**Compact turbomolecular vacuum pump, DN 63 CF**

**Who needs it**
- Builders of mass spectrometers, electron-beam tools and small research chambers. They need clean high vacuum from a pump that one person can lift and bolt on.

**Targets**
- Nitrogen speed: at least 50 L/s.
- Pressure: below 1e-9 mbar after a 120 °C bake of the inlet flange, with a small diaphragm pump holding up to 4 mbar at the exhaust.
- Full speed within two minutes.
- No lubricant vapour in the chamber.
- Standing height to the inlet face: 180 mm at most. Nothing further than 85 mm from the axis.
- Mass without drive unit: 5 kg at most.
- Runs upright or on its side, continuously.
- Lubrication service no more than every three years, with the pump left on its chamber.
- The pump's joints hold if the rotor seizes at full speed.
- The exhaust connection takes a 150 N sideways pull from the backing line.

**Must fit**
- Inlet: ISO 3669 DN 63 CF, 114 x 17.5 mm, eight 8.4 mm holes on 92.2 mm, copper gasket.
- Exhaust: ISO 2861 DN 16 KF.
- Manual vent and dry-gas purge: G 1/8.
- Existing drive unit: side face 57 mm from the pump axis, two M4 threads 78 mm apart across the pump and 27 mm along it. It has five contacts: three motor phases and a two-wire temperature sensor. It gives 24 V, 4.3 A, 110 W and up to 1,500 Hz.
- Optional cooler: two M4 threads, 30 mm apart.

**Environment**
- 5 to 35 °C indoors; clean, non-corrosive gas.

**Volume and maker**
- 1,500 a year.
- We are a vacuum-equipment firm with machining, grinding, sheet-metal, welding, balancing and clean-assembly shops. Our suppliers cast, forge, mould, press, plate and make composites, magnets, bearings and electrical parts.

## Design

**Speed and loads from the brief**

1. **Two poles, 90,000 rpm.** The drive stops at 1,500 Hz. A 65 mm rotor fits the inlet in a 66 mm bore. Two poles give π x 0.065 x 1,500 = 306 m/s at the tips; four would give 153 m/s. Nitrogen averages about 470 m/s, so the slower rotor loses too much speed and compression.

2. **Required capture.** The inlet blades sweep from 32 to 65 mm diameter, which is 25.1 cm². At 11.8 L/s per cm², 297 L/s of nitrogen arrives. The target needs 17% of it captured.

3. **Seizure.** I estimate the rotor at 315 g and 7e-5 kg m². Stopping it in 1 ms takes 7e-5 x 9,425 / 0.001 = 660 Nm. This sizes the housing joint.

**From chamber pressure to 4 mbar**

4. **Blades, then drag.** At 4 mbar a molecule travels about 0.017 mm between collisions, so open blade rows stop working. Seven bladed stages therefore feed two grooved drag stages. The inlet disc has 22 blades at 40° for speed. Three middle discs have 28 at 30°, and three compression discs have 30 at 20°.

5. **Drag stages folded round one sleeve.** Gas goes down outside the sleeve and up inside it. Placed end to end, the inner stage's 24.5 mm would raise the 162 mm height to 186.5 mm, over the limit. The folded version also leaves room inside for the top of the motor.

6. **Carbon-fibre sleeve.** It is 60 mm outside and runs at 283 m/s. With 140 GPa hoop stiffness it grows about 0.025 mm in radius; aluminium would grow 0.09 mm. The gaps are only 0.25 mm outside and 0.2 mm inside, so stiffness decides.

**Keeping oil away from the chamber**

7. **One ball bearing and one magnetic bearing.** A ball bearing at each end would put lubricant at the inlet. Full magnetic suspension needs position sensors and coil currents, and the drive has no contacts left. Three pairs of repelling samarium-cobalt rings centre the inlet end with a 0.5 mm gap. A 5 x 16 x 5 mm ceramic-ball bearing sits below every pumping stage. A 0.2 mm magnet offset gives it an estimated 20 N preload.

8. **Dry safety bearing.** The top journal has 0.15 mm radial clearance, less than the magnets, the blades or the drag sleeve, so it lands first under shock.

9. **Oil held in felt.** A free sump would spill with the pump on its side, and grease could be renewed only at the bearing itself. Felts hold 3 mL of ester oil and wipe it onto a spinning cone, which feeds the bearing. The cup comes out from below, once the bottom cover is off.

**A rotor and stators that can be put together**

10. **Separate 7075 discs.** A one-piece rotor would need cutters working in slots only 4 to 5 mm high between rows. Separate discs are open on both faces. A full 65 mm disc with a small bore would see about 0.83 x 2,810 x 306² = 218 MPa, within the alloy's roughly 500 MPa yield when cold. Long warm running lowers that yield and brings creep, so this stress and the magnet cup's still have to be checked at the rotor's highest temperature. Discs have 0.035 mm shrink on a 14 mm shaft.

11. **Split stators.** Whole rings cannot pass between fitted discs. Each stator is two sheet halves with bent vanes, trapped by nesting spacers. A 160 N wave spring takes up the stack's tolerance, so the housing seats directly on the base and locates the upper bearing.

**Casing, ports and drive**

12. **Stainless above, aluminium below.** The housing and flange are 304L for welding, baking and the knife edge. The base is 6061 and carries motor heat to its cooler flat. Its volume is roughly 240 cm³; stainless would add 1.3 kg and bring the pump to 5.4 kg.

13. **Eight M5 A4-80 housing screws.** On an 84 mm circle they see 660 / 0.042 / 8 / 14.2 = 138 MPa shear in a seizure. With 420 MPa of tightening tension that makes √(420² + 3 x 138²) = 483 MPa, within their 600 MPa yield. Four screws would see 277 MPa shear and reach 638 MPa. Four of the eight stand above the feet. The others stand 16° either side of the exhaust and of the point opposite it, over 2 mm clear of every port thread.

14. **Exhaust stub.** At the stub's end face, the 150 N pull acts 30.5 mm from the far side of the thread relief. An 11.2 mm section with a 9.24 mm hole, taken across the key's corners, sees 62 MPa. The stub's rim reaches 75 mm from the axis, and its cap 77 mm.

**Making 1,500 a year**

- Turned: housing and flange, welded from inside, then finished at the spider seat and knife edge; base, with bearing seat and spigot cut in one chucking; spacers, hub, plugs and small rings.
- Turned and five-axis milled: rotor discs, with honed bores.
- Turned with chased grooves: drag stators. Their grooves run out at both ends.
- Stamped, lanced and bent: stator halves in 5052-H32, with spokes carrying the vanes.
- Turned, hardened and ground: 420 stainless shaft.
- Turned and milled: spider, with cutter radii in its windows.
- Sawn from profile and milled: 6063 drive adapter.
- Stacked, wound and potted: motor.
- Moulded: knob, exhaust cap, oil cup and feet, with draft where needed.
- Die-cut: felts. Pressed: shipping cover.
- Bought: bearings, magnets, carbon-fibre tube, wave springs, feedthrough, thermistor, shim, wicks, O-rings and screws.

**Assembly**

1. Fit the catch felt and motor in the base, then the thermistor and feedthrough.
2. Fit damping rings, bearing and retainer from below; shim, housing O-ring and drag stators from above.
3. Shrink hub and discs onto the chilled shaft. Add the magnets in their titanium rings, matched with the cup by measured size, then the drag sleeve.
4. Lower the rotor through the bearing, tighten the oil nut and add the wicks.
5. Slide in each stator pair and trap it with its spacer, working upward. Add the stack spring.
6. Fit the fixed magnets and spider in the welded housing. Lower it on and tighten the eight screws.
7. Set the magnet offset from the inlet. Balance through the inlet and the hole under the bottom cover.
8. Fit the oiled reservoir, bottom cover, feet, adapter and ports. Leak-test, run in, cover and cap.

**Check against the brief**

The model that follows still lacks the added stages I call for under pressure and the least magnet shrink I call for under weak spots; both hold up its release, as do the open checks of the rotor's warm strength, flange weld, exhaust stub and feedthrough pins.

- 50 L/s: to be tested; expected 60 L/s.
- Below 1e-9 mbar at 4 mbar backing: missed by estimate. Estimated nitrogen compression with the widest ring play is 6e9, giving 4 / 6e9 = 7e-10 mbar. Air's 0.5 ppm of hydrogen adds 4 x 5e-7 / 1e3 = 2e-9 mbar. The logarithm of compression grows roughly with the root of molecular mass, so helium gets about 1e3^1.41 = 1.7e4, and air's 5 ppm of it adds 4 x 5e-6 / 1.7e4 = 1.2e-9 mbar. More bladed stages are needed, their number to be worked out within the 18 mm of height left; they add to run-up time and seizure torque, and lengthen the shaft, whose bending resonance must be shown to stay clear above 1,500 Hz. Then to be tested.
- Two minutes to speed: to be tested. At full motor torque, 7e-5 x 9,425 / 0.011 = 60 s without gas load.
- No lubricant vapour: to be tested with a residual-gas analyser.
- Height: met, 162 of 180 mm including feet.
- Radius: met, 77 of 85 mm with the cap.
- Mass: met, 4.1 of 5 kg.
- Upright or sideways: to be tested for oil feed.
- Three-year service: interval to be tested; four years expected. Access is from below, with the inlet still bolted.
- Seizure: to be tested. Tightening and seizure together bring the eight housing screws to 483 of 600 MPa, before the added stages' torque. They would yield at about 1,180 Nm, against the 660 Nm estimated now. The flange weld carries the same torque; its depth has to be worked out.
- 150 N exhaust pull: not yet shown. Bending takes 62 of the 304L stub's 170 MPa yield, but tightening tension and the relief's notch add to it, so a tightening torque must be set that leaves room for both. Its thread in the base is to be tested.
- Inlet, exhaust, vent, purge and cooler interfaces: met, with a 114 x 17.5 mm flange and eight 8.4 mm holes on 92.2 mm, a 30 mm KF rim, two G 1/8 threads, and two M4 30 mm apart.
- Drive interface: face at 57 mm and M4 threads 78 and 27 mm apart met. The brief doesn't place the five contacts; the feedthrough's pins must be matched to the drive unit before release.
- 5 to 35 °C: to be tested, especially rotor temperature without a cooler.
- 1,500 a year: processes suit it; not costed.

**Weak spots still open**

- Hydrogen compression is only about 1e3 by estimate. Hydrogen and helium would set the final pressure in a baked chamber, above the target.
- The inlet disc's magnet cup could reach an estimated 326 MPa with every fit at its tightest, above my 300 MPa goal. Those diameters need close inspection. Magnets, titanium rings and cups are matched by measured size so that no set exceeds 300 MPa, as a burst could hurt someone.
- The brittle magnets could see slight tension at the worst tolerances, so their shrink fits also need control. The least shrink that keeps them compressed at full speed and hot has to be worked out and held, within the cup's limit.

design.py (build123d, millimetres) builds the pieces and their assembly, and ends with product, the parts list, where each made piece names the folder of its shop programs. Its other words: bodies: what moves as one, the first standing still; joins: how the copies of a body hold; joints: a tree, each at 0 in the pose drawn; holds_by: the pair that keeps a setting, or hand, or load; loose: taken away before the rest moves; stops: copies that meet at the end of a range; order: each copy with the way it comes from, and how far; show: about six seconds of the product at work; comes_out: pulls right out; in_place: wound, tied or threaded where it sits; yearly: how many are made in a year; spec: the ratings, loads, sizes and flows of such a product; harnesses: wires and cables with their ends, holds and runs, cut to length; fills: oil, gas, sand, potting or vacuum in a vessel, not drawn. Part 1 of 2:

FILE: design.py
"""Turbomolecular drag pump, DN 63 CF, 60 L/s at 90,000 rpm: seven bladed stages and two drag stages.

Heights (_Z, _TOP) run along the pump's axis from the base's underside to the inlet.
Angles (_AT) run about it from the cooler flat, the way the rotor turns.
"""
from collections import namedtuple
from math import cos, radians, sin, tan

from build123d import *


EDGE = 0.2  # broken edges
SLIP, SNUG = 0.05, 0.03  # play of a register, and of one that centres the upper bearing
# Shrink fits, on the diameter. No aluminium is warmed above 120 C; the inner piece is chilled in liquid nitrogen.
DISC_SHRINK, KEEPER_SHRINK, WIDE_SHRINK = 0.035, 0.04, 0.09  # rotor discs, honed to IT6; magnet keeper; spider and inner drag stator
RING_SHRINK, CAN_SHRINK = 0.07, 0.03  # outer magnets and motor magnet, in titanium at 300 C
Thread = namedtuple("Thread", "d pitch core")
M2, M3, M4, M5 = Thread(2, 0.4, 1.6), Thread(3, 0.5, 2.5), Thread(4, 0.7, 3.3), Thread(5, 0.8, 4.2)
M12, M20 = Thread(12, 0.5, 11.5), Thread(20, 1, 19)
G8, G4 = Thread(9.728, 0.907, 8.8), Thread(13.157, 1.337, 11.8)  # ISO 228 G 1/8 and G 1/4
M3_CLEAR, M3_SINK, M4_CLEAR, M4_CBORE, M5_CLEAR, M5_CBORE = 3.4, 6.8, 4.5, 8, 5.3, 9
THIN_CORD, THIN_GLAND, CORD, GLAND = 1.5, 1.15, 2, 1.5  # vacuum seals, squeezed by a quarter

# Inlet flange: ISO 3669 DN 63 CF
FLANGE_D, FLANGE_T, FLANGE_Z, INLET_Z, FLANGE_HUB_D, THROAT_D = 114, 17.5, 130.5, 155, 72, 66
BOLT_CIRCLE, BOLT_HOLE, BOLT_HOLES, BOLT_AT = 92.2, 8.4, 8, 22.5
RECESS_D, RECESS_DEPTH, KNIFE_D, KNIFE_DEPTH, KNIFE_FLANK = 82.5, 1.2, 77.2, 0.65, 20
LEAK_W, LEAK_DEPTH, LEAK_R, LEAK_AT = 5, 3, 43, 90
COVER_T, COVER_BOLTS, COVER_HOLE = 1.2, 4, 9
BEAD_D, BEAD_R, BEAD_SLOPE = 71, 2.2, 36

# Housing
BODY_D, BASE_TOP, COLLAR_TOP, WAIST_D, WAIST_TOP, NECK_D = 95, 43, 73, 84, 107.5, 73.5
STACK_BORE, STACK_TOP, WELD_D, WELD_Z, SEAL_GLAND_D = 70, 127.5, 69, 137, 75.5
STACK_SPRING_H = 1.7  # a wave spring takes up the stator stack's tolerance, so that the housing seats on the base
TIE_CIRCLE, TIE_Z, TIE_DEPTH = 84, 16, 10
TIES_AT = 45, 135, 225, 315, 74, 106, 254, 286  # clear of the flats and ports; the feet sit under the first four
TIES = [Rot(0, 0, angle) * Pos(TIE_CIRCLE / 2, 0) for angle in TIES_AT]
FOOT_D, FOOT_H, FEET = 11, 7, 4

# Base
FLAT_R, COOLER_PITCH, COOLER_Z, TAP_DEPTH = 39.5, 30, 21.5, 8
SPIGOT_TOP, REGISTER_TOP, COLUMN_D, COLUMN_TOP = 46.5, 48, 50, 57
DUCT_D, DUCT_R, DUCT_PITCH = 6, 20.7, 7  # from the drag stage down to the exhaust
LID_D, LID_T, LID_TOP, LID_CIRCLE, LID_SCREWS, LID_SEAL_D, LID_GLAND_D = 70, 3, 5.4, 61, 3, 48, 53.5
JACKS, JACK_AT, POCKET_D, POCKET_DEPTH = 2, 90, 22, 3  # the cover's jacking threads, and its room for the oil cup's rib
ACCESS_D, ACCESS_AT = 4.5, 90  # from under the cover up to the drag hub, for the balancing key and the holding pin

# Ports: angle, height, radius and diameter of the spot face, O-ring gland, thread
Port = namedtuple("Port", "at z r face gland thread depth")
EXHAUST = Port(270, 31, 46, 20, 17, G4, 18.5)
VENT = Port(240, 58.5, 46.5, 17, 13.5, G8, 14)
PURGE = Port(120, 32, 46.5, 17, 13.5, G8, 13)
PURGE_BORE, PLUG_AF, PLUG_H, PLUG_L, PLUG_RELIEF_D, PLUG_RELIEF_W, RELIEF_W = 3.5, 14, 6, 11, 8.4, 1.5, 2
STUD_D, STUD_H, VENT_BORE, VENT_HOLE = 16, 11, 3, 1.2  # bore and cross hole
KNOB_D, KNOB_H, KNOB_LIFT, FLUTES, FLUTE_R, FLUTE_DEPTH = 25, 11, 3, 8, 4, 1.7
KF_D, KF_T, KF_TAPER, KF_RECESS_D, KF_RECESS_DEPTH = 30, 3, 15, 17.2, 2.5  # ISO 2861 DN 16 KF
STUB_D, STUB_H = 19, 27.5
STUB_L, STUB_RELIEF_D, STUB_BORE, STUB_PILOT, STUB_KEY, STUB_KEY_TOP = 16, 11.2, 10, 8.2, 8, 4
STUB_RELIEF_Z = -1 - RELIEF_W  # leaves a collar that centres and backs the O-ring
CAP_D, CAP_SKIRT, CAP_WALL, CAP_BOSS_D, CAP_BOSS_H = 34, 12.5, 1.5, 23, 1
CAP_BORE, NUBS, NUB_D, NUB_ARC = 30.6, 3, 29.6, 15

# Drive adapter and feedthrough; places are across and along the pump
ADAPTER_AT, ADAPTER_Z, ADAPTER_W, ADAPTER_L, ADAPTER_SEAT, ADAPTER_EDGE = 180, 23, 90, 40, 52, 7
ADAPTER_T = FLANGE_D / 2 - FLAT_R
DRIVE_HOLES = [(39, -13.5), (-39, 13.5)]
ADAPTER_HOLES, ADAPTER_GRIP = [(x, y) for x in (-21, 21) for y in (-14.5, 14.5)], 9.5
HEADER_Z, HEADER_L, HEADER_W, HEADER_T, HEADER_PITCH = 29, 34, 22, 2.5, 27
WINDOW_L, WINDOW_W = HEADER_L + 1, HEADER_W + 1
PIN_PITCH, PIN_ROW, PIN_IN, WELL_D, WELL_R, WELL_GLAND_D = 3, 2.5, 4, 16, 20, 20
LEAD_Z, LEAD_HOLE, SENSOR_Z, SENSOR_D, SENSOR_L = 33.5, 6, 24.5, 3, 4

# Ball bearing and oil reservoir
SUMP_D, SUMP_TOP, CUP_D, CUP_BORE, CUP_H, CUP_FLOOR, RIB_L, RIB_W, RIB_H = 32, 13, 31.4, 29, 7, 1, 18, 1.5, 2.7
FELT_D, FELT_BORE, FELT_T, WIPER_T, TONGUE_W, TONGUE_GAP = 29.6, 12, 3, 1, 3, 6.5
WICK_D, WICK_L, WICK_CIRCLE, WICKS, CATCH_D, CATCH_Z = 3, 14.5, 25, 3, 29, 27
BEARING_BORE, BEARING_D, BEARING_W, BEARING_Z, SHIM_T = 5, 16, 5, 19.2, 0.3  # the shim is picked to even the blade gaps
SEAT_D, LIP_D, DAMPER_H, DAMPER_W = 16.2, 12, 1.2, 2
SEAT_Z, SEAT_TOP = BEARING_Z - DAMPER_H, BEARING_Z + BEARING_W + DAMPER_H
DAMPER_D, DAMPER_Z = BEARING_D + 2 * DAMPER_H, BEARING_Z + (BEARING_W - DAMPER_W) / 2
RETAINER_BORE, SPANNER_D, SPANNER_PITCH, SPANNER_DEPTH = 11, 2, 15, 2.5  # a ring nut that stops on the seat's shoulder
NUT_L, NUT_TIP_D, NUT_D, NUT_REGISTER_L, NUT_KEY, NUT_PILOT, NUT_KEY_DEPTH = 12, 6.5, 8.2, 3.5, 4, 4.1, 3

# Motor
ROOM_D, ROOM_Z, CORE_D, CORE_BORE, CORE_Z, CORE_L = 31, 30, 34, 16.5, 38, 16
SLOTS, SLOT_IN_D, SLOT_OUT_D, SLOT_MOUTH, TOOTH_W, END_TURN_H = 6, 19, 26, 1.5, 4, 6
SPINDLE_D, CAN_D, POTTING_H = 8, 15, END_TURN_H + 0.6
MOTOR_AMPS = 4.3  # 110 W at run-up

# Rotor and drag stages
SHAFT_Z, SHAFT_D, SHAFT_COLLAR_D, SHAFT_COLLAR_Z, SHAFT_TOP = 10.5, 14, 18, 64, 131
JOURNAL_D, JOURNAL_TOP = 3.7, 144  # runs 0.15 clear in the safety bearing, and enters it before the magnets meet
SHAFT_RELIEF_D, SHAFT_RELIEF_Z, SHAFT_RELIEF_W = 3, 15, 1.5
HUB_Z, HUB_D, WEB_Z, WEB_TOP = 67, 18, 73.5, 80
SLEEVE_D, SLEEVE_BORE, SLEEVE_Z, SLEEVE_TOP, OUTER_GAP, INNER_GAP = 60, 57, 49, 79, 0.25, 0.2  # the sleeve grows 0.025 a side at speed
LAND_W, LAND_FIT, BOND_GAP = 1.5, 0.05, 0.08  # a land centres the sleeve; below it lies the epoxy
DRAG_LEAD, DRAG_STARTS, DRAG_W, OUTER_DEPTH, INNER_DEPTH, INNER_TOP = 48, 6, 5, 1.4, 0.8, WEB_Z - 1  # they stall at 20 mbar
OUTER_BORE, INNER_D = SLEEVE_D + 2 * OUTER_GAP, SLEEVE_BORE - 2 * INNER_GAP
GALLERY_D, GALLERY_W = 68, 5  # leads the vent gas round the outer drag stator
DRAIN_Z, DRAIN_D = 77, 4  # a second gallery returns the gas that creeps up behind the stator to the drag stage's inlet
BALANCE_HOLES, BALANCE_L = 12, 2.5  # in each of two planes; how many screws, how long and where is found for each rotor
HUB_CIRCLE, HUB_DEPTH, KEEPER_CIRCLE, KEEPER_DEPTH = 42, 4, 30.5, 3
HOLD_D, HOLD_AT = 3, 180 / BALANCE_HOLES  # for the pin that holds the rotor while its nut is turned

# Bladed stages, each a stator disc with a rotor disc above it
Row = namedtuple("Row", "blades angle root height thick")
LOW_ROTOR, MID_ROTOR, INLET_ROTOR = Row(30, 20, 23, 2, 0.5), Row(28, 30, 18, 3, 0.6), Row(22, 40, 16, 6, 0.8)
LOW_STATOR, MID_STATOR = Row(32, 20, 22.5, 2, 0.5), Row(30, 30, 17.5, 3, 0.5)
ROTOR_D = 65  # 306 m/s at the tips
BLADE_GAP, STAGES, LOW_Z = 1, 3, 82
STATOR_D, STATOR_BORE, STATOR_SPLIT, SPOKE_W = 68.2, HUB_D + 1, 0.05, 1
VANE_R, VANE_SLIT, VANE_START, VANE_BEND, BEND_K = 32, 0.5, 2, 0.5, 0.38
NEST_D, NEST_H, NEST_LAP = 68.4, 1.2, 1
LOW_PITCH = LOW_STATOR.height + LOW_ROTOR.height + 2 * BLADE_GAP
MID_PITCH = MID_STATOR.height + MID_ROTOR.height + 2 * BLADE_GAP
LOW_LEVELS = [LOW_Z + i * LOW_PITCH for i in range(STAGES)]
*MID_LEVELS, TOP_LEVEL = [LOW_Z + STAGES * LOW_PITCH + i * MID_PITCH for i in range(STAGES + 1)]
INLET_DISC_Z = TOP_LEVEL - BLADE_GAP

# Magnetic bearing and spider
MAGNETS, MAGNET_T, OUTER_MAGNET_D, OUTER_MAGNET_BORE, INNER_MAGNET_D = 3, 3, 25, 19, 18  # stacked with like poles together
POST_D, POST_HEAD_D, POST_SPIGOT_D, POST_BORE, POST_Z, POST_HEAD_TOP = 12, 17, 8, 5, 132, 133
MAGNET_SPRING_H = 2.5  # holds the inner magnets against the adjuster, and the adjuster's thread by friction
FIXED_MAGNET_Z = POST_HEAD_TOP + MAGNET_SPRING_H
MAGNET_Z = FIXED_MAGNET_Z + 0.2  # the offset preloads the ball bearing with 20 N and draws the spider onto its seat
ADJUSTER_Z, ADJUSTER_D, ADJUSTER_L, NOSE_D, NOSE_L = FIXED_MAGNET_Z + MAGNETS * MAGNET_T, 21, 3.8, 15, 1.3
PIN_HOLES, PIN_HOLE, PIN_CIRCLE = 6, 1.5, 17.5  # a pin key through the spider's windows sets the offset, 0.5 either way
KEEPER_D, KEEPER_BORE, KEEPER_HEAD_D, KEEPER_HEAD_Z, KEEPER_TOP = 28, 22.5, 34.5, 143.5, 148
RIM_Z = KEEPER_HEAD_Z - 1  # of the inlet disc's cup
SAFETY_D, SAFETY_W, POST_ROOM_D, STAKE = 9, 4, 7, 0.3
SPIDER_Z, SPIDER_TOP = 149, 153.5
SPIDER_D, SPIDER_RIM_D, SPIDER_HUB_D, ARMS, ARM_W, ARM_FILLET = 68, 64, 14, 3, 3, 3.5

UP, FLIP = (Align.CENTER, Align.CENTER, Align.MIN), Rot(180, 0, 0)


def stepped(origin, *steps, bore=False):
    """Turned contour as (diameter, z above origin), from steps of (diameter, top[, chamfer])."""
    way, points, low = -1 if bore else 1, [], 0
    for i, (d, top, *given) in enumerate(steps):
        c, high = given[0] if given else EDGE, top - origin
        proud = [c > 0 and (not 0 <= j < len(steps) or way * (d - steps[j][0]) > 2 * c) for j in (i - 1, i + 1)]
        points += [(d - 2 * way * c, low), (d, low + c)] if proud[0] else [(d, low)]
        points += [(d, high - c), (d - 2 * way * c, high)] if proud[1] else [(d, high)]
        low = high
    return points


def tube(d, bore, length, edge=EDGE):
    """Outer and inner contour of a plain ring."""
    return stepped(0, (d, length, edge)), stepped(0, (bore, length, edge), bore=True)


def section(outside, inside=None):
    """Half section between two contours, to revolve."""
    inside = inside or [(0, outside[0][1]), (0, outside[-1][1])]
    with BuildSketch(Plane.XZ) as half:
        Polygon(*[(d / 2, z) for d, z in outside + inside[::-1]], align=None)
    return half.sketch.face()


def band(d, bore, z, width):
    """Half section of a square groove."""
    return section([(d, z), (d, z + width)], [(bore, z), (bore, z + width)])


def turned(outside, inside=None):
    with BuildPart() as piece:
        revolve(section(outside, inside))
    return piece.part


def radial(angle, r, z):
    """Place on the pump's side: z points outward, y toward the inlet."""
    return Rot(0, 0, angle) * Plane.YZ.offset(r).location * Pos(0, z)


def rims(part, *corners):
    """The round edges at these (diameter, z) corners."""
    return [edge for edge in part.edges().filter_by(GeomType.CIRCLE)
            if any(abs(2 * edge.radius - d) + abs(edge.arc_center.Z - z) < 0.01 for d, z in corners)]


def tapped(thread, depth):
    Hole(thread.d / 2, depth)
    Hole(thread.core / 2, depth + 3 * thread.pitch)


def port_hole(port):
    Hole(port.gland / 2, THIN_GLAND)
    Cylinder(port.face / 2, 2, align=UP, mode=Mode.SUBTRACT)
    tapped(port.thread, port.depth)


def flange_contours():
    face = INLET_Z - FLANGE_Z
    foot = KNIFE_DEPTH + ((RECESS_D - KNIFE_D) / 2 - EDGE) * tan(radians(KNIFE_FLANK))
    knife = [(KNIFE_D - 0.4, face - RECESS_DEPTH), (KNIFE_D, face - KNIFE_DEPTH),
             (RECESS_D - 2 * EDGE, face - foot), (RECESS_D, face - foot + EDGE), (RECESS_D, face)]
    return (stepped(FLANGE_Z, (FLANGE_HUB_D, INLET_Z - FLANGE_T), (FLANGE_D, INLET_Z, 0.6)),
            stepped(FLANGE_Z, (WELD_D, WELD_Z), (THROAT_D, SPIDER_Z), (SPIDER_D, INLET_Z - RECESS_DEPTH), bore=True) + knife)


def make_inlet_flange():
    with BuildPart() as flange:
        revolve(section(*flange_contours()))
        with BuildSketch(Plane.XY.offset(INLET_Z - FLANGE_Z)):
            with PolarLocations((LEAK_R + FLANGE_D / 2) / 2, 2, LEAK_AT):
                SlotCenterToCenter(FLANGE_D / 2 - LEAK_R, LEAK_W)
        extrude(amount=-LEAK_DEPTH, mode=Mode.SUBTRACT)
        with PolarLocations(BOLT_CIRCLE / 2, BOLT_HOLES, BOLT_AT):
            Hole(BOLT_HOLE / 2)
    return flange.part


def housing_contours():
    return (stepped(BASE_TOP, (BODY_D, COLLAR_TOP, 0.5), (WAIST_D, WAIST_TOP, 1.5), (NECK_D, FLANGE_Z, 0.7), (WELD_D - SLIP, WELD_Z)),
            stepped(BASE_TOP, (SEAL_GLAND_D, BASE_TOP + GLAND), (STACK_BORE, STACK_TOP, 0.3), (THROAT_D, WELD_Z), bore=True))


def make_housing():
    with BuildPart() as housing:
        revolve(section(*housing_contours()))
        with Locations(radial(VENT.at, VENT.r, VENT.z - BASE_TOP)):
            port_hole(VENT)
        with Locations(*TIES):
            tapped(M5, TIE_DEPTH)
    return housing.part


def base_contours():
    return (stepped(0, (BODY_D, BASE_TOP, 0.5), (STACK_BORE - SNUG, SPIGOT_TOP), (THROAT_D - SLIP, REGISTER_TOP), (COLUMN_D + WIDE_SHRINK, COLUMN_TOP)),
            stepped(0, (LID_D, LID_T), (LID_GLAND_D, LID_T + GLAND), (SUMP_D, SUMP_TOP), (M20.d, SEAT_Z, 0), (SEAT_D, SEAT_TOP),
                    (LIP_D, CATCH_Z, 0), (CATCH_D, ROOM_Z), (ROOM_D, CORE_Z), (CORE_D, COLUMN_TOP), bore=True))


def make_base():
    with BuildPart() as base:
        revolve(section(*base_contours()))
        revolve(band(DAMPER_D, LIP_D, DAMPER_Z, DAMPER_W), mode=Mode.SUBTRACT)
        Box(2 * FLAT_R, 2 * BODY_D, COLUMN_TOP, align=UP, mode=Mode.INTERSECT)
        # underside: housing screws, cover screws, oil returns, way to the drag hub
        with Locations(*TIES):
            Hole(M5_CLEAR / 2)
            Hole(M5_CBORE / 2, TIE_Z)
        with PolarLocations(LID_CIRCLE / 2, LID_SCREWS):
            tapped(M3, LID_T + TAP_DEPTH)
        with PolarLocations(WICK_CIRCLE / 2, WICKS):
            Hole(WICK_D / 2)
        with PolarLocations(HUB_CIRCLE / 2, 1, ACCESS_AT):
            Hole(ACCESS_D / 2)
        # gas ways
        with Locations(radial(EXHAUST.at, EXHAUST.r, EXHAUST.z)):
            port_hole(EXHAUST)
        with Locations(radial(EXHAUST.at, DUCT_R, EXHAUST.z)):
            drilled = turned([(0, -0.3 * G4.core), (G4.core, 0), (G4.core, EXHAUST.r)], [(0, EXHAUST.r)])
            add(drilled, mode=Mode.SUBTRACT)
        with Locations((0, -DUCT_R, COLUMN_TOP)), GridLocations(DUCT_PITCH, 0, 2, 1):
            Hole(DUCT_D / 2, COLUMN_TOP - EXHAUST.z)
        with Locations(radial(PURGE.at, PURGE.r, PURGE.z)):
            port_hole(PURGE)
            Hole(PURGE_BORE / 2, PURGE.r - LIP_D)
        # cooler flat
        with Locations(radial(0, FLAT_R, COOLER_Z)), GridLocations(COOLER_PITCH, 0, 2, 1):
            tapped(M4, TAP_DEPTH)
        # adapter flat: screws, wire well, thermistor seat
        with Locations(radial(ADAPTER_AT, FLAT_R, ADAPTER_Z)), Locations(*ADAPTER_HOLES):
            tapped(M4, TAP_DEPTH)
        with Locations(radial(ADAPTER_AT, FLAT_R, HEADER_Z)):
            CounterBoreHole(WELL_D / 2, WELL_GLAND_D / 2, THIN_GLAND, FLAT_R - WELL_R)
            with GridLocations(HEADER_PITCH, 0, 2, 1):
                tapped(M3, TAP_DEPTH)
        with Locations(radial(ADAPTER_AT, WELL_R, LEAD_Z)):
            Hole(LEAD_HOLE / 2, WELL_R - LIP_D)
        with Locations(radial(ADAPTER_AT, WELL_R, SENSOR_Z)):
            Hole(SENSOR_D / 2, SENSOR_L)
    return base.part


def adapter_outline():
    half = [(ADAPTER_SEAT / 2, 0), (ADAPTER_W / 2, ADAPTER_T - ADAPTER_EDGE), (ADAPTER_W / 2, ADAPTER_T)]
    return half + [(-x, z) for x, z in half[::-1]]


def make_drive_adapter():
    with BuildPart() as adapter:
        with BuildSketch(Plane.XZ):
            Polygon(*adapter_outline(), align=None)
        extrude(amount=ADAPTER_L / 2, both=True)
        with BuildSketch(), Locations((0, HEADER_Z - ADAPTER_Z)):
            SlotOverall(WINDOW_L, WINDOW_W)
        extrude(amount=ADAPTER_T, mode=Mode.SUBTRACT)
        with Locations((0, 0, ADAPTER_T)), Locations(*ADAPTER_HOLES):
            CounterBoreHole(M4_CLEAR / 2, M4_CBORE / 2, ADAPTER_T - ADAPTER_GRIP)
        with Locations(*DRIVE_HOLES):
            Hole(M4.d / 2)
    return adapter.part


def bottom_cover_contour():
    """The middle step backs the O-ring and shuts the way to the drag hub."""
    return stepped(0, (LID_D - 0.3, LID_T), (LID_SEAL_D, LID_T + GLAND - SLIP), (SUMP_D - 2 * SLIP, LID_TOP))


def make_bottom_cover():
    with BuildPart() as cover:
        revolve(section(bottom_cover_contour()))
        with Locations(FLIP), PolarLocations(LID_CIRCLE / 2, LID_SCREWS):
            CounterSinkHole(M3_CLEAR / 2, M3_SINK / 2, counter_sink_angle=90)
        with PolarLocations(LID_CIRCLE / 2, JACKS, JACK_AT):
            Hole(M3.d / 2)
        with Locations((0, 0, LID_TOP)):
            Hole(POCKET_D / 2, POCKET_DEPTH)
    return cover.part


def shaft_contour(stock=0):
    """stock: left on the diameter of each seat for grinding."""
    def seat(d, top, edge=EDGE):
        return d + stock, top, edge + stock / 2

    contour = stepped(SHAFT_Z, (M4.d, SHAFT_RELIEF_Z + SHAFT_RELIEF_W, 0.4), seat(BEARING_BORE, BEARING_Z + BEARING_W + SHIM_T),
                      seat(SPINDLE_D - SLIP, CORE_Z + CORE_L), (CAN_D, SHAFT_COLLAR_Z), (SHAFT_COLLAR_D, HUB_Z),
                      seat(SHAFT_D + DISC_SHRINK, SHAFT_TOP, 0.8), seat(JOURNAL_D, JOURNAL_TOP, 0.7))
    root = SHAFT_TOP - SHAFT_Z
    contour[-3:-2] = [(JOURNAL_D + 1, root), (JOURNAL_D + stock, root + (1 - stock) / 2)]
    return contour


def make_shaft():
    with BuildPart() as shaft:
        revolve(section(shaft_contour()))
        revolve(band(BEARING_BORE, SHAFT_RELIEF_D, SHAFT_RELIEF_Z - SHAFT_Z, SHAFT_RELIEF_W), mode=Mode.SUBTRACT)
    return shaft.part


def blade_seat(stator):
    """Height of a rotor disc's blades above its hub's underside."""
    return stator.height + 2 * BLADE_GAP


def blade(row, z):
    """One flat blade with its upper edge leading."""
    with BuildPart() as one:
        with BuildSketch(radial(0, 0, z + row.height / 2)):
            Rectangle(row.height / sin(radians(row.angle)), row.thick, rotation=row.angle)
        extrude(amount=ROTOR_D)
        revolve(band(ROTOR_D, 2 * row.root - 1, z, row.height), mode=Mode.INTERSECT)
    return one.part


def disc_contours(row, stator, d):
    """Spin hardly widens the thin collar under the web, so it still grips at full speed and 120 C."""
    z = blade_seat(stator)
    return stepped(0, (HUB_D, z), (d, z + row.height, 0)), stepped(0, (SHAFT_D, z + row.height), bore=True)


def inlet_disc_contours(d):
    """The magnets swell their keeper by 0.05, which adds to its fit in the cup."""
    z = INLET_DISC_Z + blade_seat(MID_STATOR)
    return (stepped(INLET_DISC_Z, (HUB_D, z), (d, z + INLET_ROTOR.height, 0), (2 * INLET_ROTOR.root - 1, RIM_Z)),
            stepped(INLET_DISC_Z, (SHAFT_D, SHAFT_TOP), (OUTER_MAGNET_BORE + 1, MAGNET_Z), (KEEPER_D, RIM_Z), bore=True))


def rotor_disc(contours, row, stator):
    with BuildPart() as disc:
        revolve(section(*contours))
        one = blade(row, blade_seat(stator))
        with PolarLocations(0, row.blades):
            add(one)
    return disc.part


def make_compression_disc():
    return rotor_disc(disc_contours(LOW_ROTOR, LOW_STATOR, 2 * LOW_ROTOR.root), LOW_ROTOR, LOW_STATOR)


def make_middle_disc():
    return rotor_disc(disc_contours(MID_ROTOR, MID_STATOR, 2 * MID_ROTOR.root), MID_ROTOR, MID_STATOR)


def make_inlet_disc():
    return rotor_disc(inlet_disc_contours(2 * INLET_ROTOR.root), INLET_ROTOR, MID_STATOR)


def drag_hub_contours():
    top, bond, land = LOW_Z - BLADE_GAP, SLEEVE_BORE - 2 * BOND_GAP, SLEEVE_BORE + LAND_FIT
    outside = stepped(HUB_Z, (HUB_D, WEB_Z), (bond, SLEEVE_TOP - LAND_W), (land, SLEEVE_TOP, 0), (SLEEVE_D, WEB_TOP), (HUB_D, top))
    step = SLEEVE_TOP - LAND_W - HUB_Z
    outside[outside.index((bond, step))] = bond, step - 0.5  # lead-in
    return outside, stepped(HUB_Z, (SHAFT_D, top), bore=True)


def make_drag_hub():
    with BuildPart() as hub:
        revolve(section(*drag_hub_contours()))
        with Locations((0, 0, WEB_Z - HUB_Z)):
            with PolarLocations(HUB_CIRCLE / 2, BALANCE_HOLES):
                tapped(M2, HUB_DEPTH)
            with PolarLocations(HUB_CIRCLE / 2, 2, HOLD_AT):
                Hole(HOLD_D / 2, HUB_DEPTH)
    return hub.part


# Both keep their brittle magnets from bursting at full speed and 120 C.
CAN = tube(CAN_D, SHAFT_D - CAN_SHRINK, CORE_L, 0.1)
KEEPER = (stepped(MAGNET_Z, (KEEPER_D + KEEPER_SHRINK, KEEPER_HEAD_Z), (KEEPER_HEAD_D, KEEPER_TOP)),
          stepped(MAGNET_Z, (OUTER_MAGNET_D - RING_SHRINK, MAGNET_Z + MAGNETS * MAGNET_T), (KEEPER_BORE, KEEPER_TOP), bore=True))


def make_magnet_sleeve():
    return turned(*CAN)


def make_magnet_keeper():
    """A balance screw locks on the end of its thread; the core hole runs on through and vents it."""
    with BuildPart() as keeper:
        revolve(section(*KEEPER))
        with Locations((0, 0, KEEPER_TOP - MAGNET_Z)), PolarLocations(KEEPER_CIRCLE / 2, BALANCE_HOLES):
            CounterBoreHole(M2.core / 2, M2.d / 2, KEEPER_DEPTH)
    return keeper.part


OIL_CONE = [(NUT_TIP_D, 0), (NUT_D, NUT_L)]
NUT_BORE = stepped(0, (NUT_PILOT, NUT_KEY_DEPTH, 0), (M4.d, NUT_L - NUT_REGISTER_L, 0), (BEARING_BORE, NUT_L), bore=True)


def make_oil_nut():
    """A smooth cone that centres on the bearing's seat and takes a hexagon key in its tip."""
    with BuildPart() as nut:
        revolve(section(OIL_CONE, NUT_BORE))
        with BuildSketch():
            RegularPolygon(NUT_KEY / 2, 6, major_radius=False)
        extrude(amount=NUT_KEY_DEPTH, mode=Mode.SUBTRACT)
    return nut.part


RETAINER = stepped(SUMP_TOP, (M20.d, SEAT_Z, 0.6)), stepped(SUMP_TOP, (RETAINER_BORE, SEAT_Z), bore=True)


def make_bearing_retainer():
    with BuildPart() as retainer:
        revolve(section(*RETAINER))
        with GridLocations(SPANNER_PITCH, 0, 2, 1):
            Hole(SPANNER_D / 2, SPANNER_DEPTH)
    return retainer.part


def drag_groove(d, bore, length, lefthand):
    """One helical channel that runs out at both ends of a stator."""
    with BuildPart() as groove:
        with BuildLine():
            Helix(DRAG_LEAD, length + DRAG_W + 2, d / 2, center=(0, 0, -DRAG_W - 1), lefthand=lefthand)
        sweep(band(d, bore, -DRAG_W - 1, DRAG_W), is_frenet=True)
    return groove.part


def gallery_hole(z):
    """Place of a hole that opens into the middle of a groove."""
    return radial(-360 * (z - SPIGOT_TOP + DRAG_W / 2 + 1) / DRAG_LEAD, GALLERY_D / 2, z - SPIGOT_TOP)


GALLERY_HOLES = [(gallery_hole(VENT.z), VENT_BORE), *[(at * gallery_hole(DRAIN_Z), DRAIN_D) for at in PolarLocations(0, DRAG_STARTS)]]


def outer_stator_contours():
    return (stepped(SPIGOT_TOP, (STACK_BORE - SLIP, LOW_Z - NEST_H), (NEST_D - SLIP, LOW_Z, 0.1)),
            stepped(SPIGOT_TOP, (THROAT_D, SLEEVE_Z), (OUTER_BORE, WEB_TOP, 0), (THROAT_D, LOW_Z, 0), bore=True))


def make_outer_drag_stator():
    """Left-hand grooves lead the gas down the sleeve's outside."""
    groove = drag_groove(OUTER_BORE + 2 * OUTER_DEPTH, OUTER_BORE - 1, LOW_Z - SPIGOT_TOP, True)
    with BuildPart() as stator:
        revolve(section(*outer_stator_contours()))
        for z in (VENT.z, DRAIN_Z):
            revolve(band(STACK_BORE, GALLERY_D, z - SPIGOT_TOP - GALLERY_W / 2, GALLERY_W), mode=Mode.SUBTRACT)
        with PolarLocations(0, DRAG_STARTS):
            add(groove, mode=Mode.SUBTRACT)
        for at, d in GALLERY_HOLES:
            with Locations(at):
                Hole(d / 2, GALLERY_W)
    return stator.part


INNER_STATOR = stepped(REGISTER_TOP, (INNER_D, INNER_TOP, 0)), stepped(REGISTER_TOP, (COLUMN_D, INNER_TOP), bore=True)


def make_inner_drag_stator():
    """Right-hand grooves lead the gas up the sleeve's inside."""
    groove = drag_groove(INNER_D + 1, INNER_D - 2 * INNER_DEPTH, INNER_TOP - REGISTER_TOP, False)
    with BuildPart() as stator:
        revolve(section(*INNER_STATOR))
        with PolarLocations(0, DRAG_STARTS):
            add(groove, mode=Mode.SUBTRACT)
    return stator.part


def vane_layout(row):
    """Angles of the spokes of a stator half, and the flat window and vane beside a spoke that lies along x."""
    step = (180 - 2 * VANE_START) / (row.blades // 2)

    def trapezium(inset):
        inner, outer = [(x, SPOKE_W / 2 + inset - x * tan(radians(step))) for x in (row.root + inset, VANE_R - inset)]
        return [(inner[0], -SPOKE_W / 2), inner, outer, (outer[0], -SPOKE_W / 2)]

    return [VANE_START + step * (i + 1) for i in range(row.blades // 2)], trapezium(0), trapezium(VANE_SLIT)


def bend_allowance(row):
    return radians(row.angle) * (VANE_BEND + BEND_K * row.thick)


def stator_half(row):
    """Vanes are slit from the sheet and bent up from radial spokes, leaning against the rotor's blades."""
    angles, window, flat = vane_layout(row)
    hinge = Axis((0, -SPOKE_W / 2, row.thick + VANE_BEND), (-1, 0, 0))
    with BuildPart() as vane:
        with BuildSketch(Plane.XZ.offset(SPOKE_W / 2)), Locations((flat[0][0], 0)):
            Rectangle(flat[3][0] - flat[0][0], row.thick, align=Align.MIN)
        revolve(axis=hinge, revolution_arc=row.angle)
        with BuildSketch(Pos(hinge.position) * Rot(-row.angle, 0, 0) * Pos(-hinge.position)):
            Polygon(*[(x, min(y + bend_allowance(row), -SPOKE_W / 2)) for x, y in flat], align=None)
        extrude(amount=row.thick)
    with BuildPart() as half:
        with BuildSketch():
            Circle(STATOR_D / 2)
            Circle(STATOR_BORE / 2, mode=Mode.SUBTRACT)
            split(bisect_by=Plane.ZX.offset(STATOR_SPLIT))
            with Locations(*[Rot(0, 0, a) for a in angles]):
                Polygon(*window, align=None, mode=Mode.SUBTRACT)
        extrude(amount=row.thick)
        with Locations(*[Rot(0, 0, a) for a in angles]):
            add(vane.part)
    return half.part


def make_compression_stator():
    return stator_half(LOW_STATOR)


def make_middle_stator():
    return stator_half(MID_STATOR)


def spacer_contours(pitch, nests=True):
    """The skirt traps a stator's rim and centres on the ring below."""
    top, d = pitch + NEST_LAP, STACK_BORE - SLIP
    outside = [(d, top - NEST_H, 0.1), (NEST_D - SLIP, top, 0.1)] if nests else [(d, top)]
    return stepped(0, *outside), stepped(0, (NEST_D, NEST_LAP + MID_STATOR.thick, 0.1), (THROAT_D, top, 0.1), bore=True)


SHORT_SPACER, TALL_SPACER = spacer_contours(LOW_PITCH), spacer_contours(MID_PITCH)
TOP_SPACER = spacer_contours(STACK_TOP - STACK_SPRING_H - TOP_LEVEL, nests=False)


def make_short_spacer():
    return turned(*SHORT_SPACER)


def make_tall_spacer():
    return turned(*TALL_SPACER)


def make_top_spacer():
    return turned(*TOP_SPACER)


SPIDER = tube(SPIDER_D + WIDE_SHRINK, POST_SPIGOT_D, SPIDER_TOP - SPIDER_Z)


def spider_windows():
    with BuildSketch() as windows:
        Circle(SPIDER_RIM_D / 2)
        Circle(SPIDER_HUB_D / 2, mode=Mode.SUBTRACT)
        with PolarLocations(SPIDER_D / 4, ARMS):
            Rectangle(SPIDER_D / 2, ARM_W, mode=Mode.SUBTRACT)
        fillet(windows.vertices(), ARM_FILLET)
    return windows.sketch


def make_spider():
    with BuildPart() as spider:
        revolve(section(*SPIDER))
        extrude(spider_windows(), SPIDER_TOP - SPIDER_Z, mode=Mode.SUBTRACT)
    return spider.part


def post_contours(staked=True):
    """A collar round the mouth is staked over the safety bearing's outer ring, and the spigot's end over the spider."""
    spigot, top, seat = POST_SPIGOT_D + 0.03, SPIDER_TOP - POST_Z, STAKE + SAFETY_W
    outside = stepped(POST_Z, (POST_HEAD_D, POST_HEAD_TOP), (POST_D - 0.02, SPIDER_Z, 0.3), (spigot, SPIDER_TOP + STAKE + 0.1))
    inside = [(SAFETY_D, seat), (POST_ROOM_D, seat), (POST_ROOM_D, seat + 1), (POST_BORE, seat + 1.6)]
    if staked:
        return (outside[:-2] + [(spigot, top), (spigot + 2 * STAKE, top), (spigot + 2 * STAKE, top + STAKE)],
                [(SAFETY_D - 2 * STAKE, 0), (SAFETY_D - 2 * STAKE, STAKE), (SAFETY_D, STAKE), *inside, (POST_BORE, top + STAKE)])
    return [(SAFETY_D + 2 * STAKE, -STAKE), (SAFETY_D + 2 * STAKE, 0), *outside], [(SAFETY_D, -STAKE), *inside, (POST_BORE, outside[-1][1])]


def make_magnet_post():
    return turned(*post_contours())


ADJUSTER = stepped(0, (NOSE_D, NOSE_L), (ADJUSTER_D, ADJUSTER_L))


def make_magnet_adjuster():
    with BuildPart() as adjuster:
        revolve(section(ADJUSTER))
        Hole(M12.d / 2)
        with PolarLocations(PIN_CIRCLE / 2, PIN_HOLES):
            Hole(PIN_HOLE / 2)
    return adjuster.part


def motor_slots():
    with BuildSketch() as slots:
        Circle(SLOT_OUT_D / 2)
        Circle(SLOT_IN_D / 2, mode=Mode.SUBTRACT)
        with PolarLocations(CORE_D / 4, SLOTS):
            Rectangle(CORE_D / 2, TOOTH_W, mode=Mode.SUBTRACT)
        fillet(slots.vertices(), 1)
    return slots.sketch


def make_motor_core():
    slots = motor_slots()
    with BuildPart() as core:
        with BuildSketch():
            Circle(CORE_D / 2 - SLIP)
            Circle(CORE_BORE / 2, mode=Mode.SUBTRACT)
            add(slots, mode=Mode.SUBTRACT)
            with PolarLocations(SLOT_IN_D / 2, SLOTS, 180 / SLOTS):
                Rectangle(TOOTH_W, SLOT_MOUTH, mode=Mode.SUBTRACT)
        extrude(amount=CORE_L)
    return core.part


def make_motor_winding():
    with BuildPart() as winding:
        extrude(motor_slots(), CORE_L)
        with BuildSketch(Plane.XZ), Locations(((SLOT_IN_D + SLOT_OUT_D) / 4, CORE_L / 2)):
            with GridLocations(0, CORE_L + END_TURN_H, 1, 2):
                RectangleRounded((SLOT_OUT_D - SLOT_IN_D) / 2 + 1, END_TURN_H, 0.4)
        revolve()
    return winding.part


def make_motor_potting():
    """Seals the end turns and leads their heat into the base; the leads come out through a notch."""
    with BuildPart() as potting:
        revolve(section(stepped(0, (ROOM_D - 2 * SLIP, POTTING_H + CORE_L, 0.5), (CORE_D - 2 * SLIP, CORE_L + 2 * POTTING_H, 0))))
        Hole(CORE_BORE / 2)
        with Locations((0, 0, POTTING_H)):
            add([make_motor_core(), make_motor_winding()], mode=Mode.SUBTRACT)
        with Locations(radial(ADAPTER_AT, SLOT_OUT_D / 2, 0)):
            Box(LEAD_HOLE, 2 * (LEAD_Z + LEAD_HOLE / 2 - CORE_Z + POTTING_H), LEAD_HOLE, align=UP, mode=Mode.SUBTRACT)
    return potting.part


def stub_contours():
    rim = STUB_H - KF_T
    root = rim - (KF_D - STUB_D) / 2 * tan(radians(KF_TAPER))
    recess = STUB_H - KF_RECESS_DEPTH
    return ([(G4.d - 1.8, -STUB_L), (G4.d, 0.9 - STUB_L), (G4.d, 0), (STUB_D, 0), (STUB_D, root), (KF_D, rim),
             (KF_D, STUB_H - 0.4), (KF_D - 0.8, STUB_H)],
            [(STUB_PILOT, -STUB_L), (STUB_PILOT, STUB_KEY_TOP - 0.5), (STUB_BORE, STUB_KEY_TOP), (STUB_BORE, recess),
             (KF_RECESS_D, recess), (KF_RECESS_D, STUB_H)])


def make_exhaust_stub():
    with BuildPart() as stub:
        revolve(section(*stub_contours()))
        revolve(band(STUB_D, STUB_RELIEF_D, STUB_RELIEF_Z, RELIEF_W), mode=Mode.SUBTRACT)
        with BuildSketch(Plane.XY.offset(-STUB_L)):
            RegularPolygon(STUB_KEY / 2, 6, major_radius=False)
        extrude(amount=STUB_L + STUB_KEY_TOP, mode=Mode.SUBTRACT)
    return stub.part


def plug_contour(d, height, edge):
    return [(G8.d - 1.4, -PLUG_L), (G8.d, 0.7 - PLUG_L), (G8.d, 0), (d, 0), (d, height - edge), (d - 2 * edge, height)]


PURGE_PLUG = plug_contour(PLUG_AF / cos(radians(30)) + 0.1, PLUG_H, 1.2)
VENT_SCREW = plug_contour(STUD_D, STUD_H, 0.5)


def make_purge_plug():
    with BuildPart() as plug:
        revolve(section(PURGE_PLUG))
        revolve(band(PLUG_AF, PLUG_RELIEF_D, -PLUG_RELIEF_W, PLUG_RELIEF_W), mode=Mode.SUBTRACT)
        with BuildSketch():
            RegularPolygon(PLUG_AF / 2, 6, major_radius=False)
        extrude(amount=PLUG_L, both=True, mode=Mode.INTERSECT)
    return plug.part


def make_vent_screw():
    with BuildPart() as screw:
        revolve(section(VENT_SCREW))
        revolve(band(STUD_D, PLUG_RELIEF_D, -PLUG_RELIEF_W, PLUG_RELIEF_W), mode=Mode.SUBTRACT)
        with Locations((0, 0, -PLUG_L)):
            Hole(VENT_BORE / 2, PLUG_L)
        with Locations(radial(0, 0, -PLUG_RELIEF_W / 2)):
            Hole(VENT_HOLE / 2)
    return screw.part


def make_vent_knob():
    crown = KNOB_D - 2 * FLUTE_DEPTH - 1
    with BuildPart() as knob:
        revolve(section([(KNOB_D, 0), (KNOB_D - 0.3, KNOB_H - 1.5), (crown, KNOB_H)]))
        with PolarLocations(KNOB_D / 2 - FLUTE_DEPTH + FLUTE_R, FLUTES, 180 / FLUTES):
            Cone(FLUTE_R, FLUTE_R + 0.2, KNOB_H, align=UP, mode=Mode.SUBTRACT)
        revolve(section([(d, z - KNOB_LIFT) for d, z in VENT_SCREW]), mode=Mode.SUBTRACT)
    return knob.part


def make_exhaust_cap():
    """Three nubs in the soft skirt snap behind the stub's rim; z = 0 lies on the stub's face."""
    top = CAP_WALL + CAP_BOSS_H
    outside = [(CAP_D, -CAP_SKIRT), (CAP_D - 0.8, CAP_WALL), (CAP_BOSS_D + 1, CAP_WALL), (CAP_BOSS_D, top), (0, top)]
    inside = [(CAP_BORE + 0.6, -CAP_SKIRT), (CAP_BORE, 0), (CAP_BOSS_D - 0.8, 0), (CAP_BOSS_D - 2.5, CAP_BOSS_H), (0, CAP_BOSS_H)]
    nub = section([(CAP_BORE + 0.6, -KF_T - 3), (CAP_BORE + 0.6, 0.6 - KF_T)], [(NUB_D, -KF_T - 0.5)])
    with BuildPart() as cap:
        revolve(section(outside, inside))
        fillet(rims(cap, outside[1]), 1.5)
        fillet(rims(cap, *outside[2:4], *inside[2:4]), 0.6)
        fillet(rims(cap, inside[1]), 0.3)
        revolve([at * nub for at in PolarLocations(0, NUBS)], revolution_arc=NUB_ARC)
    return cap.part


def make_foot():
    """The hollow stem's two barbs grip in a housing screw's counterbore."""
    barbs = [(M5_CBORE + over, z + up) for z in (1, 3.5) for over, up in ((0.2, 0), (0.9, 0.3), (0.3, 2))]
    outside = [(0, -FOOT_H), (FOOT_D - 0.3, -FOOT_H), (FOOT_D, 0), (M5_CBORE + 0.3, 0), *barbs, (M5_CBORE - 1, 6)]
    with BuildPart() as foot:
        revolve(section(outside, [(0, -2), (4.7, -2), (5, 6)]))
        fillet(rims(foot, outside[1]), 0.8)
    return foot.part


def make_oil_cup():
    """Grips its felts, which stand proud and are pressed against the wicks; it is drawn out by the rib."""
    draft = 0.2
    with BuildPart() as cup:
        revolve(section([(0, 0), (CUP_D, 0), (CUP_D + draft, CUP_H)], [(0, CUP_FLOOR), (CUP_BORE, CUP_FLOOR), (CUP_BORE + draft, CUP_H)]))
        fillet(rims(cup, (CUP_D, 0), (CUP_BORE, CUP_FLOOR)), 0.5)
        with BuildSketch():
            Rectangle(RIB_L, RIB_W)
        extrude(amount=-RIB_H, taper=1)
        fillet(cup.edges(Select.LAST).filter_by(GeomType.LINE).group_by(Axis.Z)[-1], 0.4)
    return cup.part


def make_felt_ring():
    return turned(*tube(FELT_D, FELT_BORE, FELT_T, 0))


def make_felt_wiper():
    """Two tongues bear on the oil nut's cone."""
    with BuildPart() as wiper:
        with BuildSketch():
            Circle(FELT_D / 2)
            Circle(FELT_BORE / 2, mode=Mode.SUBTRACT)
            Rectangle(FELT_BORE + 1, TONGUE_W)
            Rectangle(TONGUE_GAP, TONGUE_W, mode=Mode.SUBTRACT)
        extrude(amount=WIPER_T)
    return wiper.part


def cover_plate(d):
    """The beaded disc before its holes are pierced; the bead stiffens it and keeps the O-ring from sliding inward."""
    with BuildPart() as plate:
        with BuildSketch(Plane.XZ):
            with BuildLine():
                run = Line((0, COVER_T / 2), (BEAD_D / 2 - 2 * BEAD_R * sin(radians(BEAD_SLOPE)), COVER_T / 2))
                for turn in (-BEAD_SLOPE, 2 * BEAD_SLOPE, -BEAD_SLOPE):
                    run = JernArc(run @ 1, run % 1, BEAD_R, turn)
                Line(run @ 1, (d / 2, COVER_T / 2))
            trace(line_width=COVER_T)
        revolve()
    return plate.part


def make_shipping_cover():
    with BuildPart() as cover:
        add(cover_plate(FLANGE_D))
        with PolarLocations(BOLT_CIRCLE / 2, COVER_BOLTS, BOLT_AT):
            Hole(COVER_HOLE / 2)
    return cover.part


# Bought parts


def make_o_ring(bore, cord):
    with BuildPart() as ring:
        Torus((bore + cord) / 2, cord / 2)
    return ring.part


def make_wave_spring(d, bore, height):
    return turned(*tube(d, bore, height, 0))


def socket_screw(contour, key, depth):
    with BuildPart() as screw:
        revolve(section(contour))
        with BuildSketch(Plane.XY.offset(contour[-1][1])):
            RegularPolygon(key / 2, 6, major_radius=False)
        extrude(amount=-depth, mode=Mode.SUBTRACT)
    return screw.part


def make_cap_screw(d, length, head, key):
    return socket_screw([(d, -length), (d, 0), (head, 0), (head, d)], key, d / 2)


def make_countersunk_screw(d, length, key):
    return socket_screw([(d, -length), (d, -0.62 * d), (2.24 * d, 0)], key, d / 2)


def m8_hexagon(height):
    with BuildPart() as hexagon:
        with BuildSketch():
            RegularPolygon(6.5, 6, major_radius=False)
        extrude(amount=height)
        revolve(section([(12.8, 0), (15.2, 0.8), (15.2, height - 0.8), (12.8, height)]), mode=Mode.INTERSECT)
    return hexagon.part


def make_cover_bolt():
    with BuildPart() as bolt:
        add(m8_hexagon(5.3))
        revolve(section([(6.8, -30), (8, -29.4), (8, 0)]))
    return bolt.part


def make_cover_nut():
    with BuildPart() as nut:
        add(m8_hexagon(6.8))
        Hole(4)
    return nut.part


def make_feedthrough():
    with BuildPart() as header:
        with BuildSketch():
            SlotOverall(HEADER_L, HEADER_W)
            with GridLocations(HEADER_PITCH, 0, 2, 1):
                Circle(M3_CLEAR / 2, mode=Mode.SUBTRACT)
        extrude(amount=HEADER_T)
        Cylinder(WELL_D / 2 - 0.1, 4)
        revolve(band(WELL_D, WELL_D - 2, HEADER_T, 9))
        for y, pins in ((-PIN_ROW, 3), (PIN_ROW, 2)):
            with Locations((0, y, -PIN_IN)), GridLocations(PIN_PITCH, 0, pins, 1):
                Cylinder(0.75, PIN_IN + 10, align=UP)
    return header.part


LYING = Pos(0, 0, FLANGE_D / 2) * Rot(0, -90, 0)


def on_axis(z, angle=0):
    return LYING * Pos(0, 0, z) * Rot(0, 0, angle)


def on_circle(z, d, count, start=0):
    return [on_axis(z, start + 360 * i / count) * Pos(d / 2, 0) for i in range(count)]


def opposed(z):
    """Places of a stack of ring magnets, every second one turned over."""
    return [on_axis(z + (i + i % 2) * MAGNET_T) * Rot(180 * i, 0, 0) for i in range(MAGNETS)]


def on_port(port, lift=0):
    return LYING * radial(port.at, port.r + lift, port.z)


def on_flat(z, r=FLAT_R):
    return LYING * radial(ADAPTER_AT, r, z)

if __name__ == "__main__":
    low_disc, mid_disc = make_compression_disc(), make_middle_disc()
    low_stator, mid_stator = make_compression_stator(), make_middle_stator()
    outer_magnet, inner_magnet = turned(*tube(OUTER_MAGNET_D, OUTER_MAGNET_BORE, MAGNET_T)), turned(*tube(INNER_MAGNET_D, POST_D, MAGNET_T))
    balance_screw = socket_screw([(1.4, -BALANCE_L), (M2.d, 0.3 - BALANCE_L), (M2.d, 0)], 0.9, 1)
    felt_z, washer_z = LID_TOP + CUP_FLOOR, INLET_Z - FLANGE_T - 1.6
    assembly = Compound(children=[
        on_axis(0) * make_base(),  # Base-1
        on_axis(BASE_TOP) * make_housing(),  # Housing-1
        on_axis(FLANGE_Z) * make_inlet_flange(),  # Inlet flange-1
        on_axis(BASE_TOP + GLAND / 2) * make_o_ring(STACK_BORE, CORD),  # Housing seal-1
        *[on_axis(TIE_Z) * at * FLIP * make_cap_screw(5, 35, 8.5, 4) for at in TIES],  # Housing screw
        *[on_axis(0) * at * make_foot() for at in TIES[:FEET]],  # Foot
        on_axis(SHAFT_Z) * make_shaft(),  # Shaft-1
        on_axis(HUB_Z) * make_drag_hub(),  # Drag hub-1
        on_axis(SLEEVE_Z) * turned(*tube(SLEEVE_D, SLEEVE_BORE, SLEEVE_TOP - SLEEVE_Z)),  # Drag sleeve-1
        *[on_axis(z - BLADE_GAP) * low_disc for z in LOW_LEVELS],  # Compression disc
        *[on_axis(z - BLADE_GAP) * mid_disc for z in MID_LEVELS],  # Middle disc
        on_axis(INLET_DISC_Z) * make_inlet_disc(),  # Inlet disc-1
        *[at * outer_magnet for at in opposed(MAGNET_Z)],  # Outer magnet
        on_axis(MAGNET_Z) * make_magnet_keeper(),  # Magnet keeper-1
        on_axis(CORE_Z) * turned(*tube(SHAFT_D, SPINDLE_D, CORE_L)),  # Motor magnet-1
        on_axis(CORE_Z) * make_magnet_sleeve(),  # Magnet sleeve-1
        on_axis(WEB_Z, ACCESS_AT) * Pos(HUB_CIRCLE / 2, 0) * FLIP * balance_screw,  # Balance screw-1
        on_axis(KEEPER_TOP - KEEPER_DEPTH + BALANCE_L, 180) * Pos(KEEPER_CIRCLE / 2, 0) * balance_screw,  # Balance screw-2
        on_axis(BEARING_Z + BEARING_W) * turned(*tube(SPINDLE_D, BEARING_BORE + 0.2, SHIM_T, 0)),  # Shim-1
        on_axis(BEARING_Z) * turned(*tube(8.5, BEARING_BORE, BEARING_W)),  # Bearing inner ring-1
        on_axis(BEARING_Z) * turned(*tube(BEARING_D, 8.6, BEARING_W)),  # Bearing outer ring-1
        on_axis(BEARING_Z - NUT_L) * make_oil_nut(),  # Oil nut-1
        on_axis(BEARING_Z + BEARING_W / 2) * make_o_ring(BEARING_D, THIN_CORD),  # Radial damping ring-1
        *[on_axis(z) * make_o_ring(12.5, THIN_CORD) for z in (SEAT_TOP - DAMPER_H / 2, SEAT_Z + DAMPER_H / 2)],  # Axial damping ring
        on_axis(SUMP_TOP) * make_bearing_retainer(),  # Bearing retainer-1
        *[at * turned(stepped(0, (WICK_D, WICK_L))) for at in on_circle(SUMP_TOP, WICK_CIRCLE, WICKS)],  # Wick rod
        on_axis(LID_TOP) * make_oil_cup(),  # Oil cup-1
        *[on_axis(z) * make_felt_ring() for z in (felt_z, felt_z + FELT_T + WIPER_T, CATCH_Z)],  # Felt ring
        on_axis(felt_z + FELT_T) * make_felt_wiper(),  # Felt wiper-1
        on_axis(LID_T + GLAND / 2) * make_o_ring(LID_SEAL_D, CORD),  # Bottom seal-1
        on_axis(0) * make_bottom_cover(),  # Bottom cover-1
        *[at * FLIP * make_countersunk_screw(3, 10, 2) for at in on_circle(0, LID_CIRCLE, LID_SCREWS)],  # Bottom screw
        on_axis(CORE_Z) * make_motor_core(),  # Motor core-1
        on_axis(CORE_Z) * make_motor_winding(),  # Motor winding-1
        on_axis(CORE_Z - POTTING_H) * make_motor_potting(),  # Motor potting-1
        on_flat(SENSOR_Z, WELL_R - SENSOR_L) * turned(stepped(0, (SENSOR_D - 0.2, SENSOR_L))),  # Thermistor-1
        on_flat(HEADER_Z, FLAT_R - THIN_GLAND / 2) * make_o_ring(WELL_D, THIN_CORD),  # Feedthrough seal-1
        on_flat(HEADER_Z) * make_feedthrough(),  # Feedthrough-1
        *[on_flat(HEADER_Z) * Pos(i * HEADER_PITCH, 0, HEADER_T) * make_cap_screw(3, 8, 5.5, 2.5) for i in (-0.5, 0.5)],  # Feedthrough screw
        on_flat(ADAPTER_Z) * make_drive_adapter(),  # Drive adapter-1
        *[on_flat(ADAPTER_Z) * Pos(x, y, ADAPTER_GRIP) * make_cap_screw(4, 16, 7, 3) for x, y in ADAPTER_HOLES],  # Adapter screw
        on_axis(REGISTER_TOP) * make_inner_drag_stator(),  # Inner drag stator-1
        on_axis(SPIGOT_TOP) * make_outer_drag_stator(),  # Outer drag stator-1
        *[on_axis(z, a) * low_stator for z in LOW_LEVELS for a in (0, 180)],  # Compression stator
        *[on_axis(z, a) * mid_stator for z in MID_LEVELS + [TOP_LEVEL] for a in (0, 180)],  # Middle stator
        *[on_axis(z - NEST_LAP) * make_short_spacer() for z in LOW_LEVELS],  # Short spacer
        *[on_axis(z - NEST_LAP) * make_tall_spacer() for z in MID_LEVELS],  # Tall spacer
        on_axis(TOP_LEVEL - NEST_LAP) * make_top_spacer(),  # Top spacer-1
        on_axis(STACK_TOP - STACK_SPRING_H) * make_wave_spring(STACK_BORE - 0.5, THROAT_D + 0.5, STACK_SPRING_H),  # Stack spring-1
        on_axis(SPIDER_Z) * make_spider(),  # Spider-1
        on_axis(POST_Z) * make_magnet_post(),  # Magnet post-1
        *[at * inner_magnet for at in opposed(FIXED_MAGNET_Z)],  # Inner magnet
        on_axis(POST_HEAD_TOP) * make_wave_spring(POST_HEAD_D, POST_D + 0.5, MAGNET_SPRING_H),  # Magnet spring-1
        on_axis(ADJUSTER_Z) * make_magnet_adjuster(),  # Magnet adjuster-1
        on_axis(POST_Z + STAKE) * turned(*tube(SAFETY_D, 4, SAFETY_W)),  # Safety bearing-1
        *[on_port(port, -THIN_GLAND / 2) * make_o_ring(10, THIN_CORD) for port in (VENT, PURGE)],  # Plug seal
        on_port(VENT) * make_vent_screw(),  # Vent screw-1
        on_port(VENT, KNOB_LIFT) * make_vent_knob(),  # Vent knob-1
        on_port(PURGE) * make_purge_plug(),  # Purge plug-1
        on_port(EXHAUST, -THIN_GLAND / 2) * make_o_ring(13, THIN_CORD),  # Exhaust seal-1
        on_port(EXHAUST) * make_exhaust_stub(),  # Exhaust stub-1
        on_port(EXHAUST, STUB_H) * make_exhaust_cap(),  # Exhaust cap-1
        on_axis(INLET_Z - RECESS_DEPTH / 2) * make_o_ring(79, THIN_CORD),  # Cover seal-1
        on_axis(INLET_Z) * make_shipping_cover(),  # Shipping cover-1
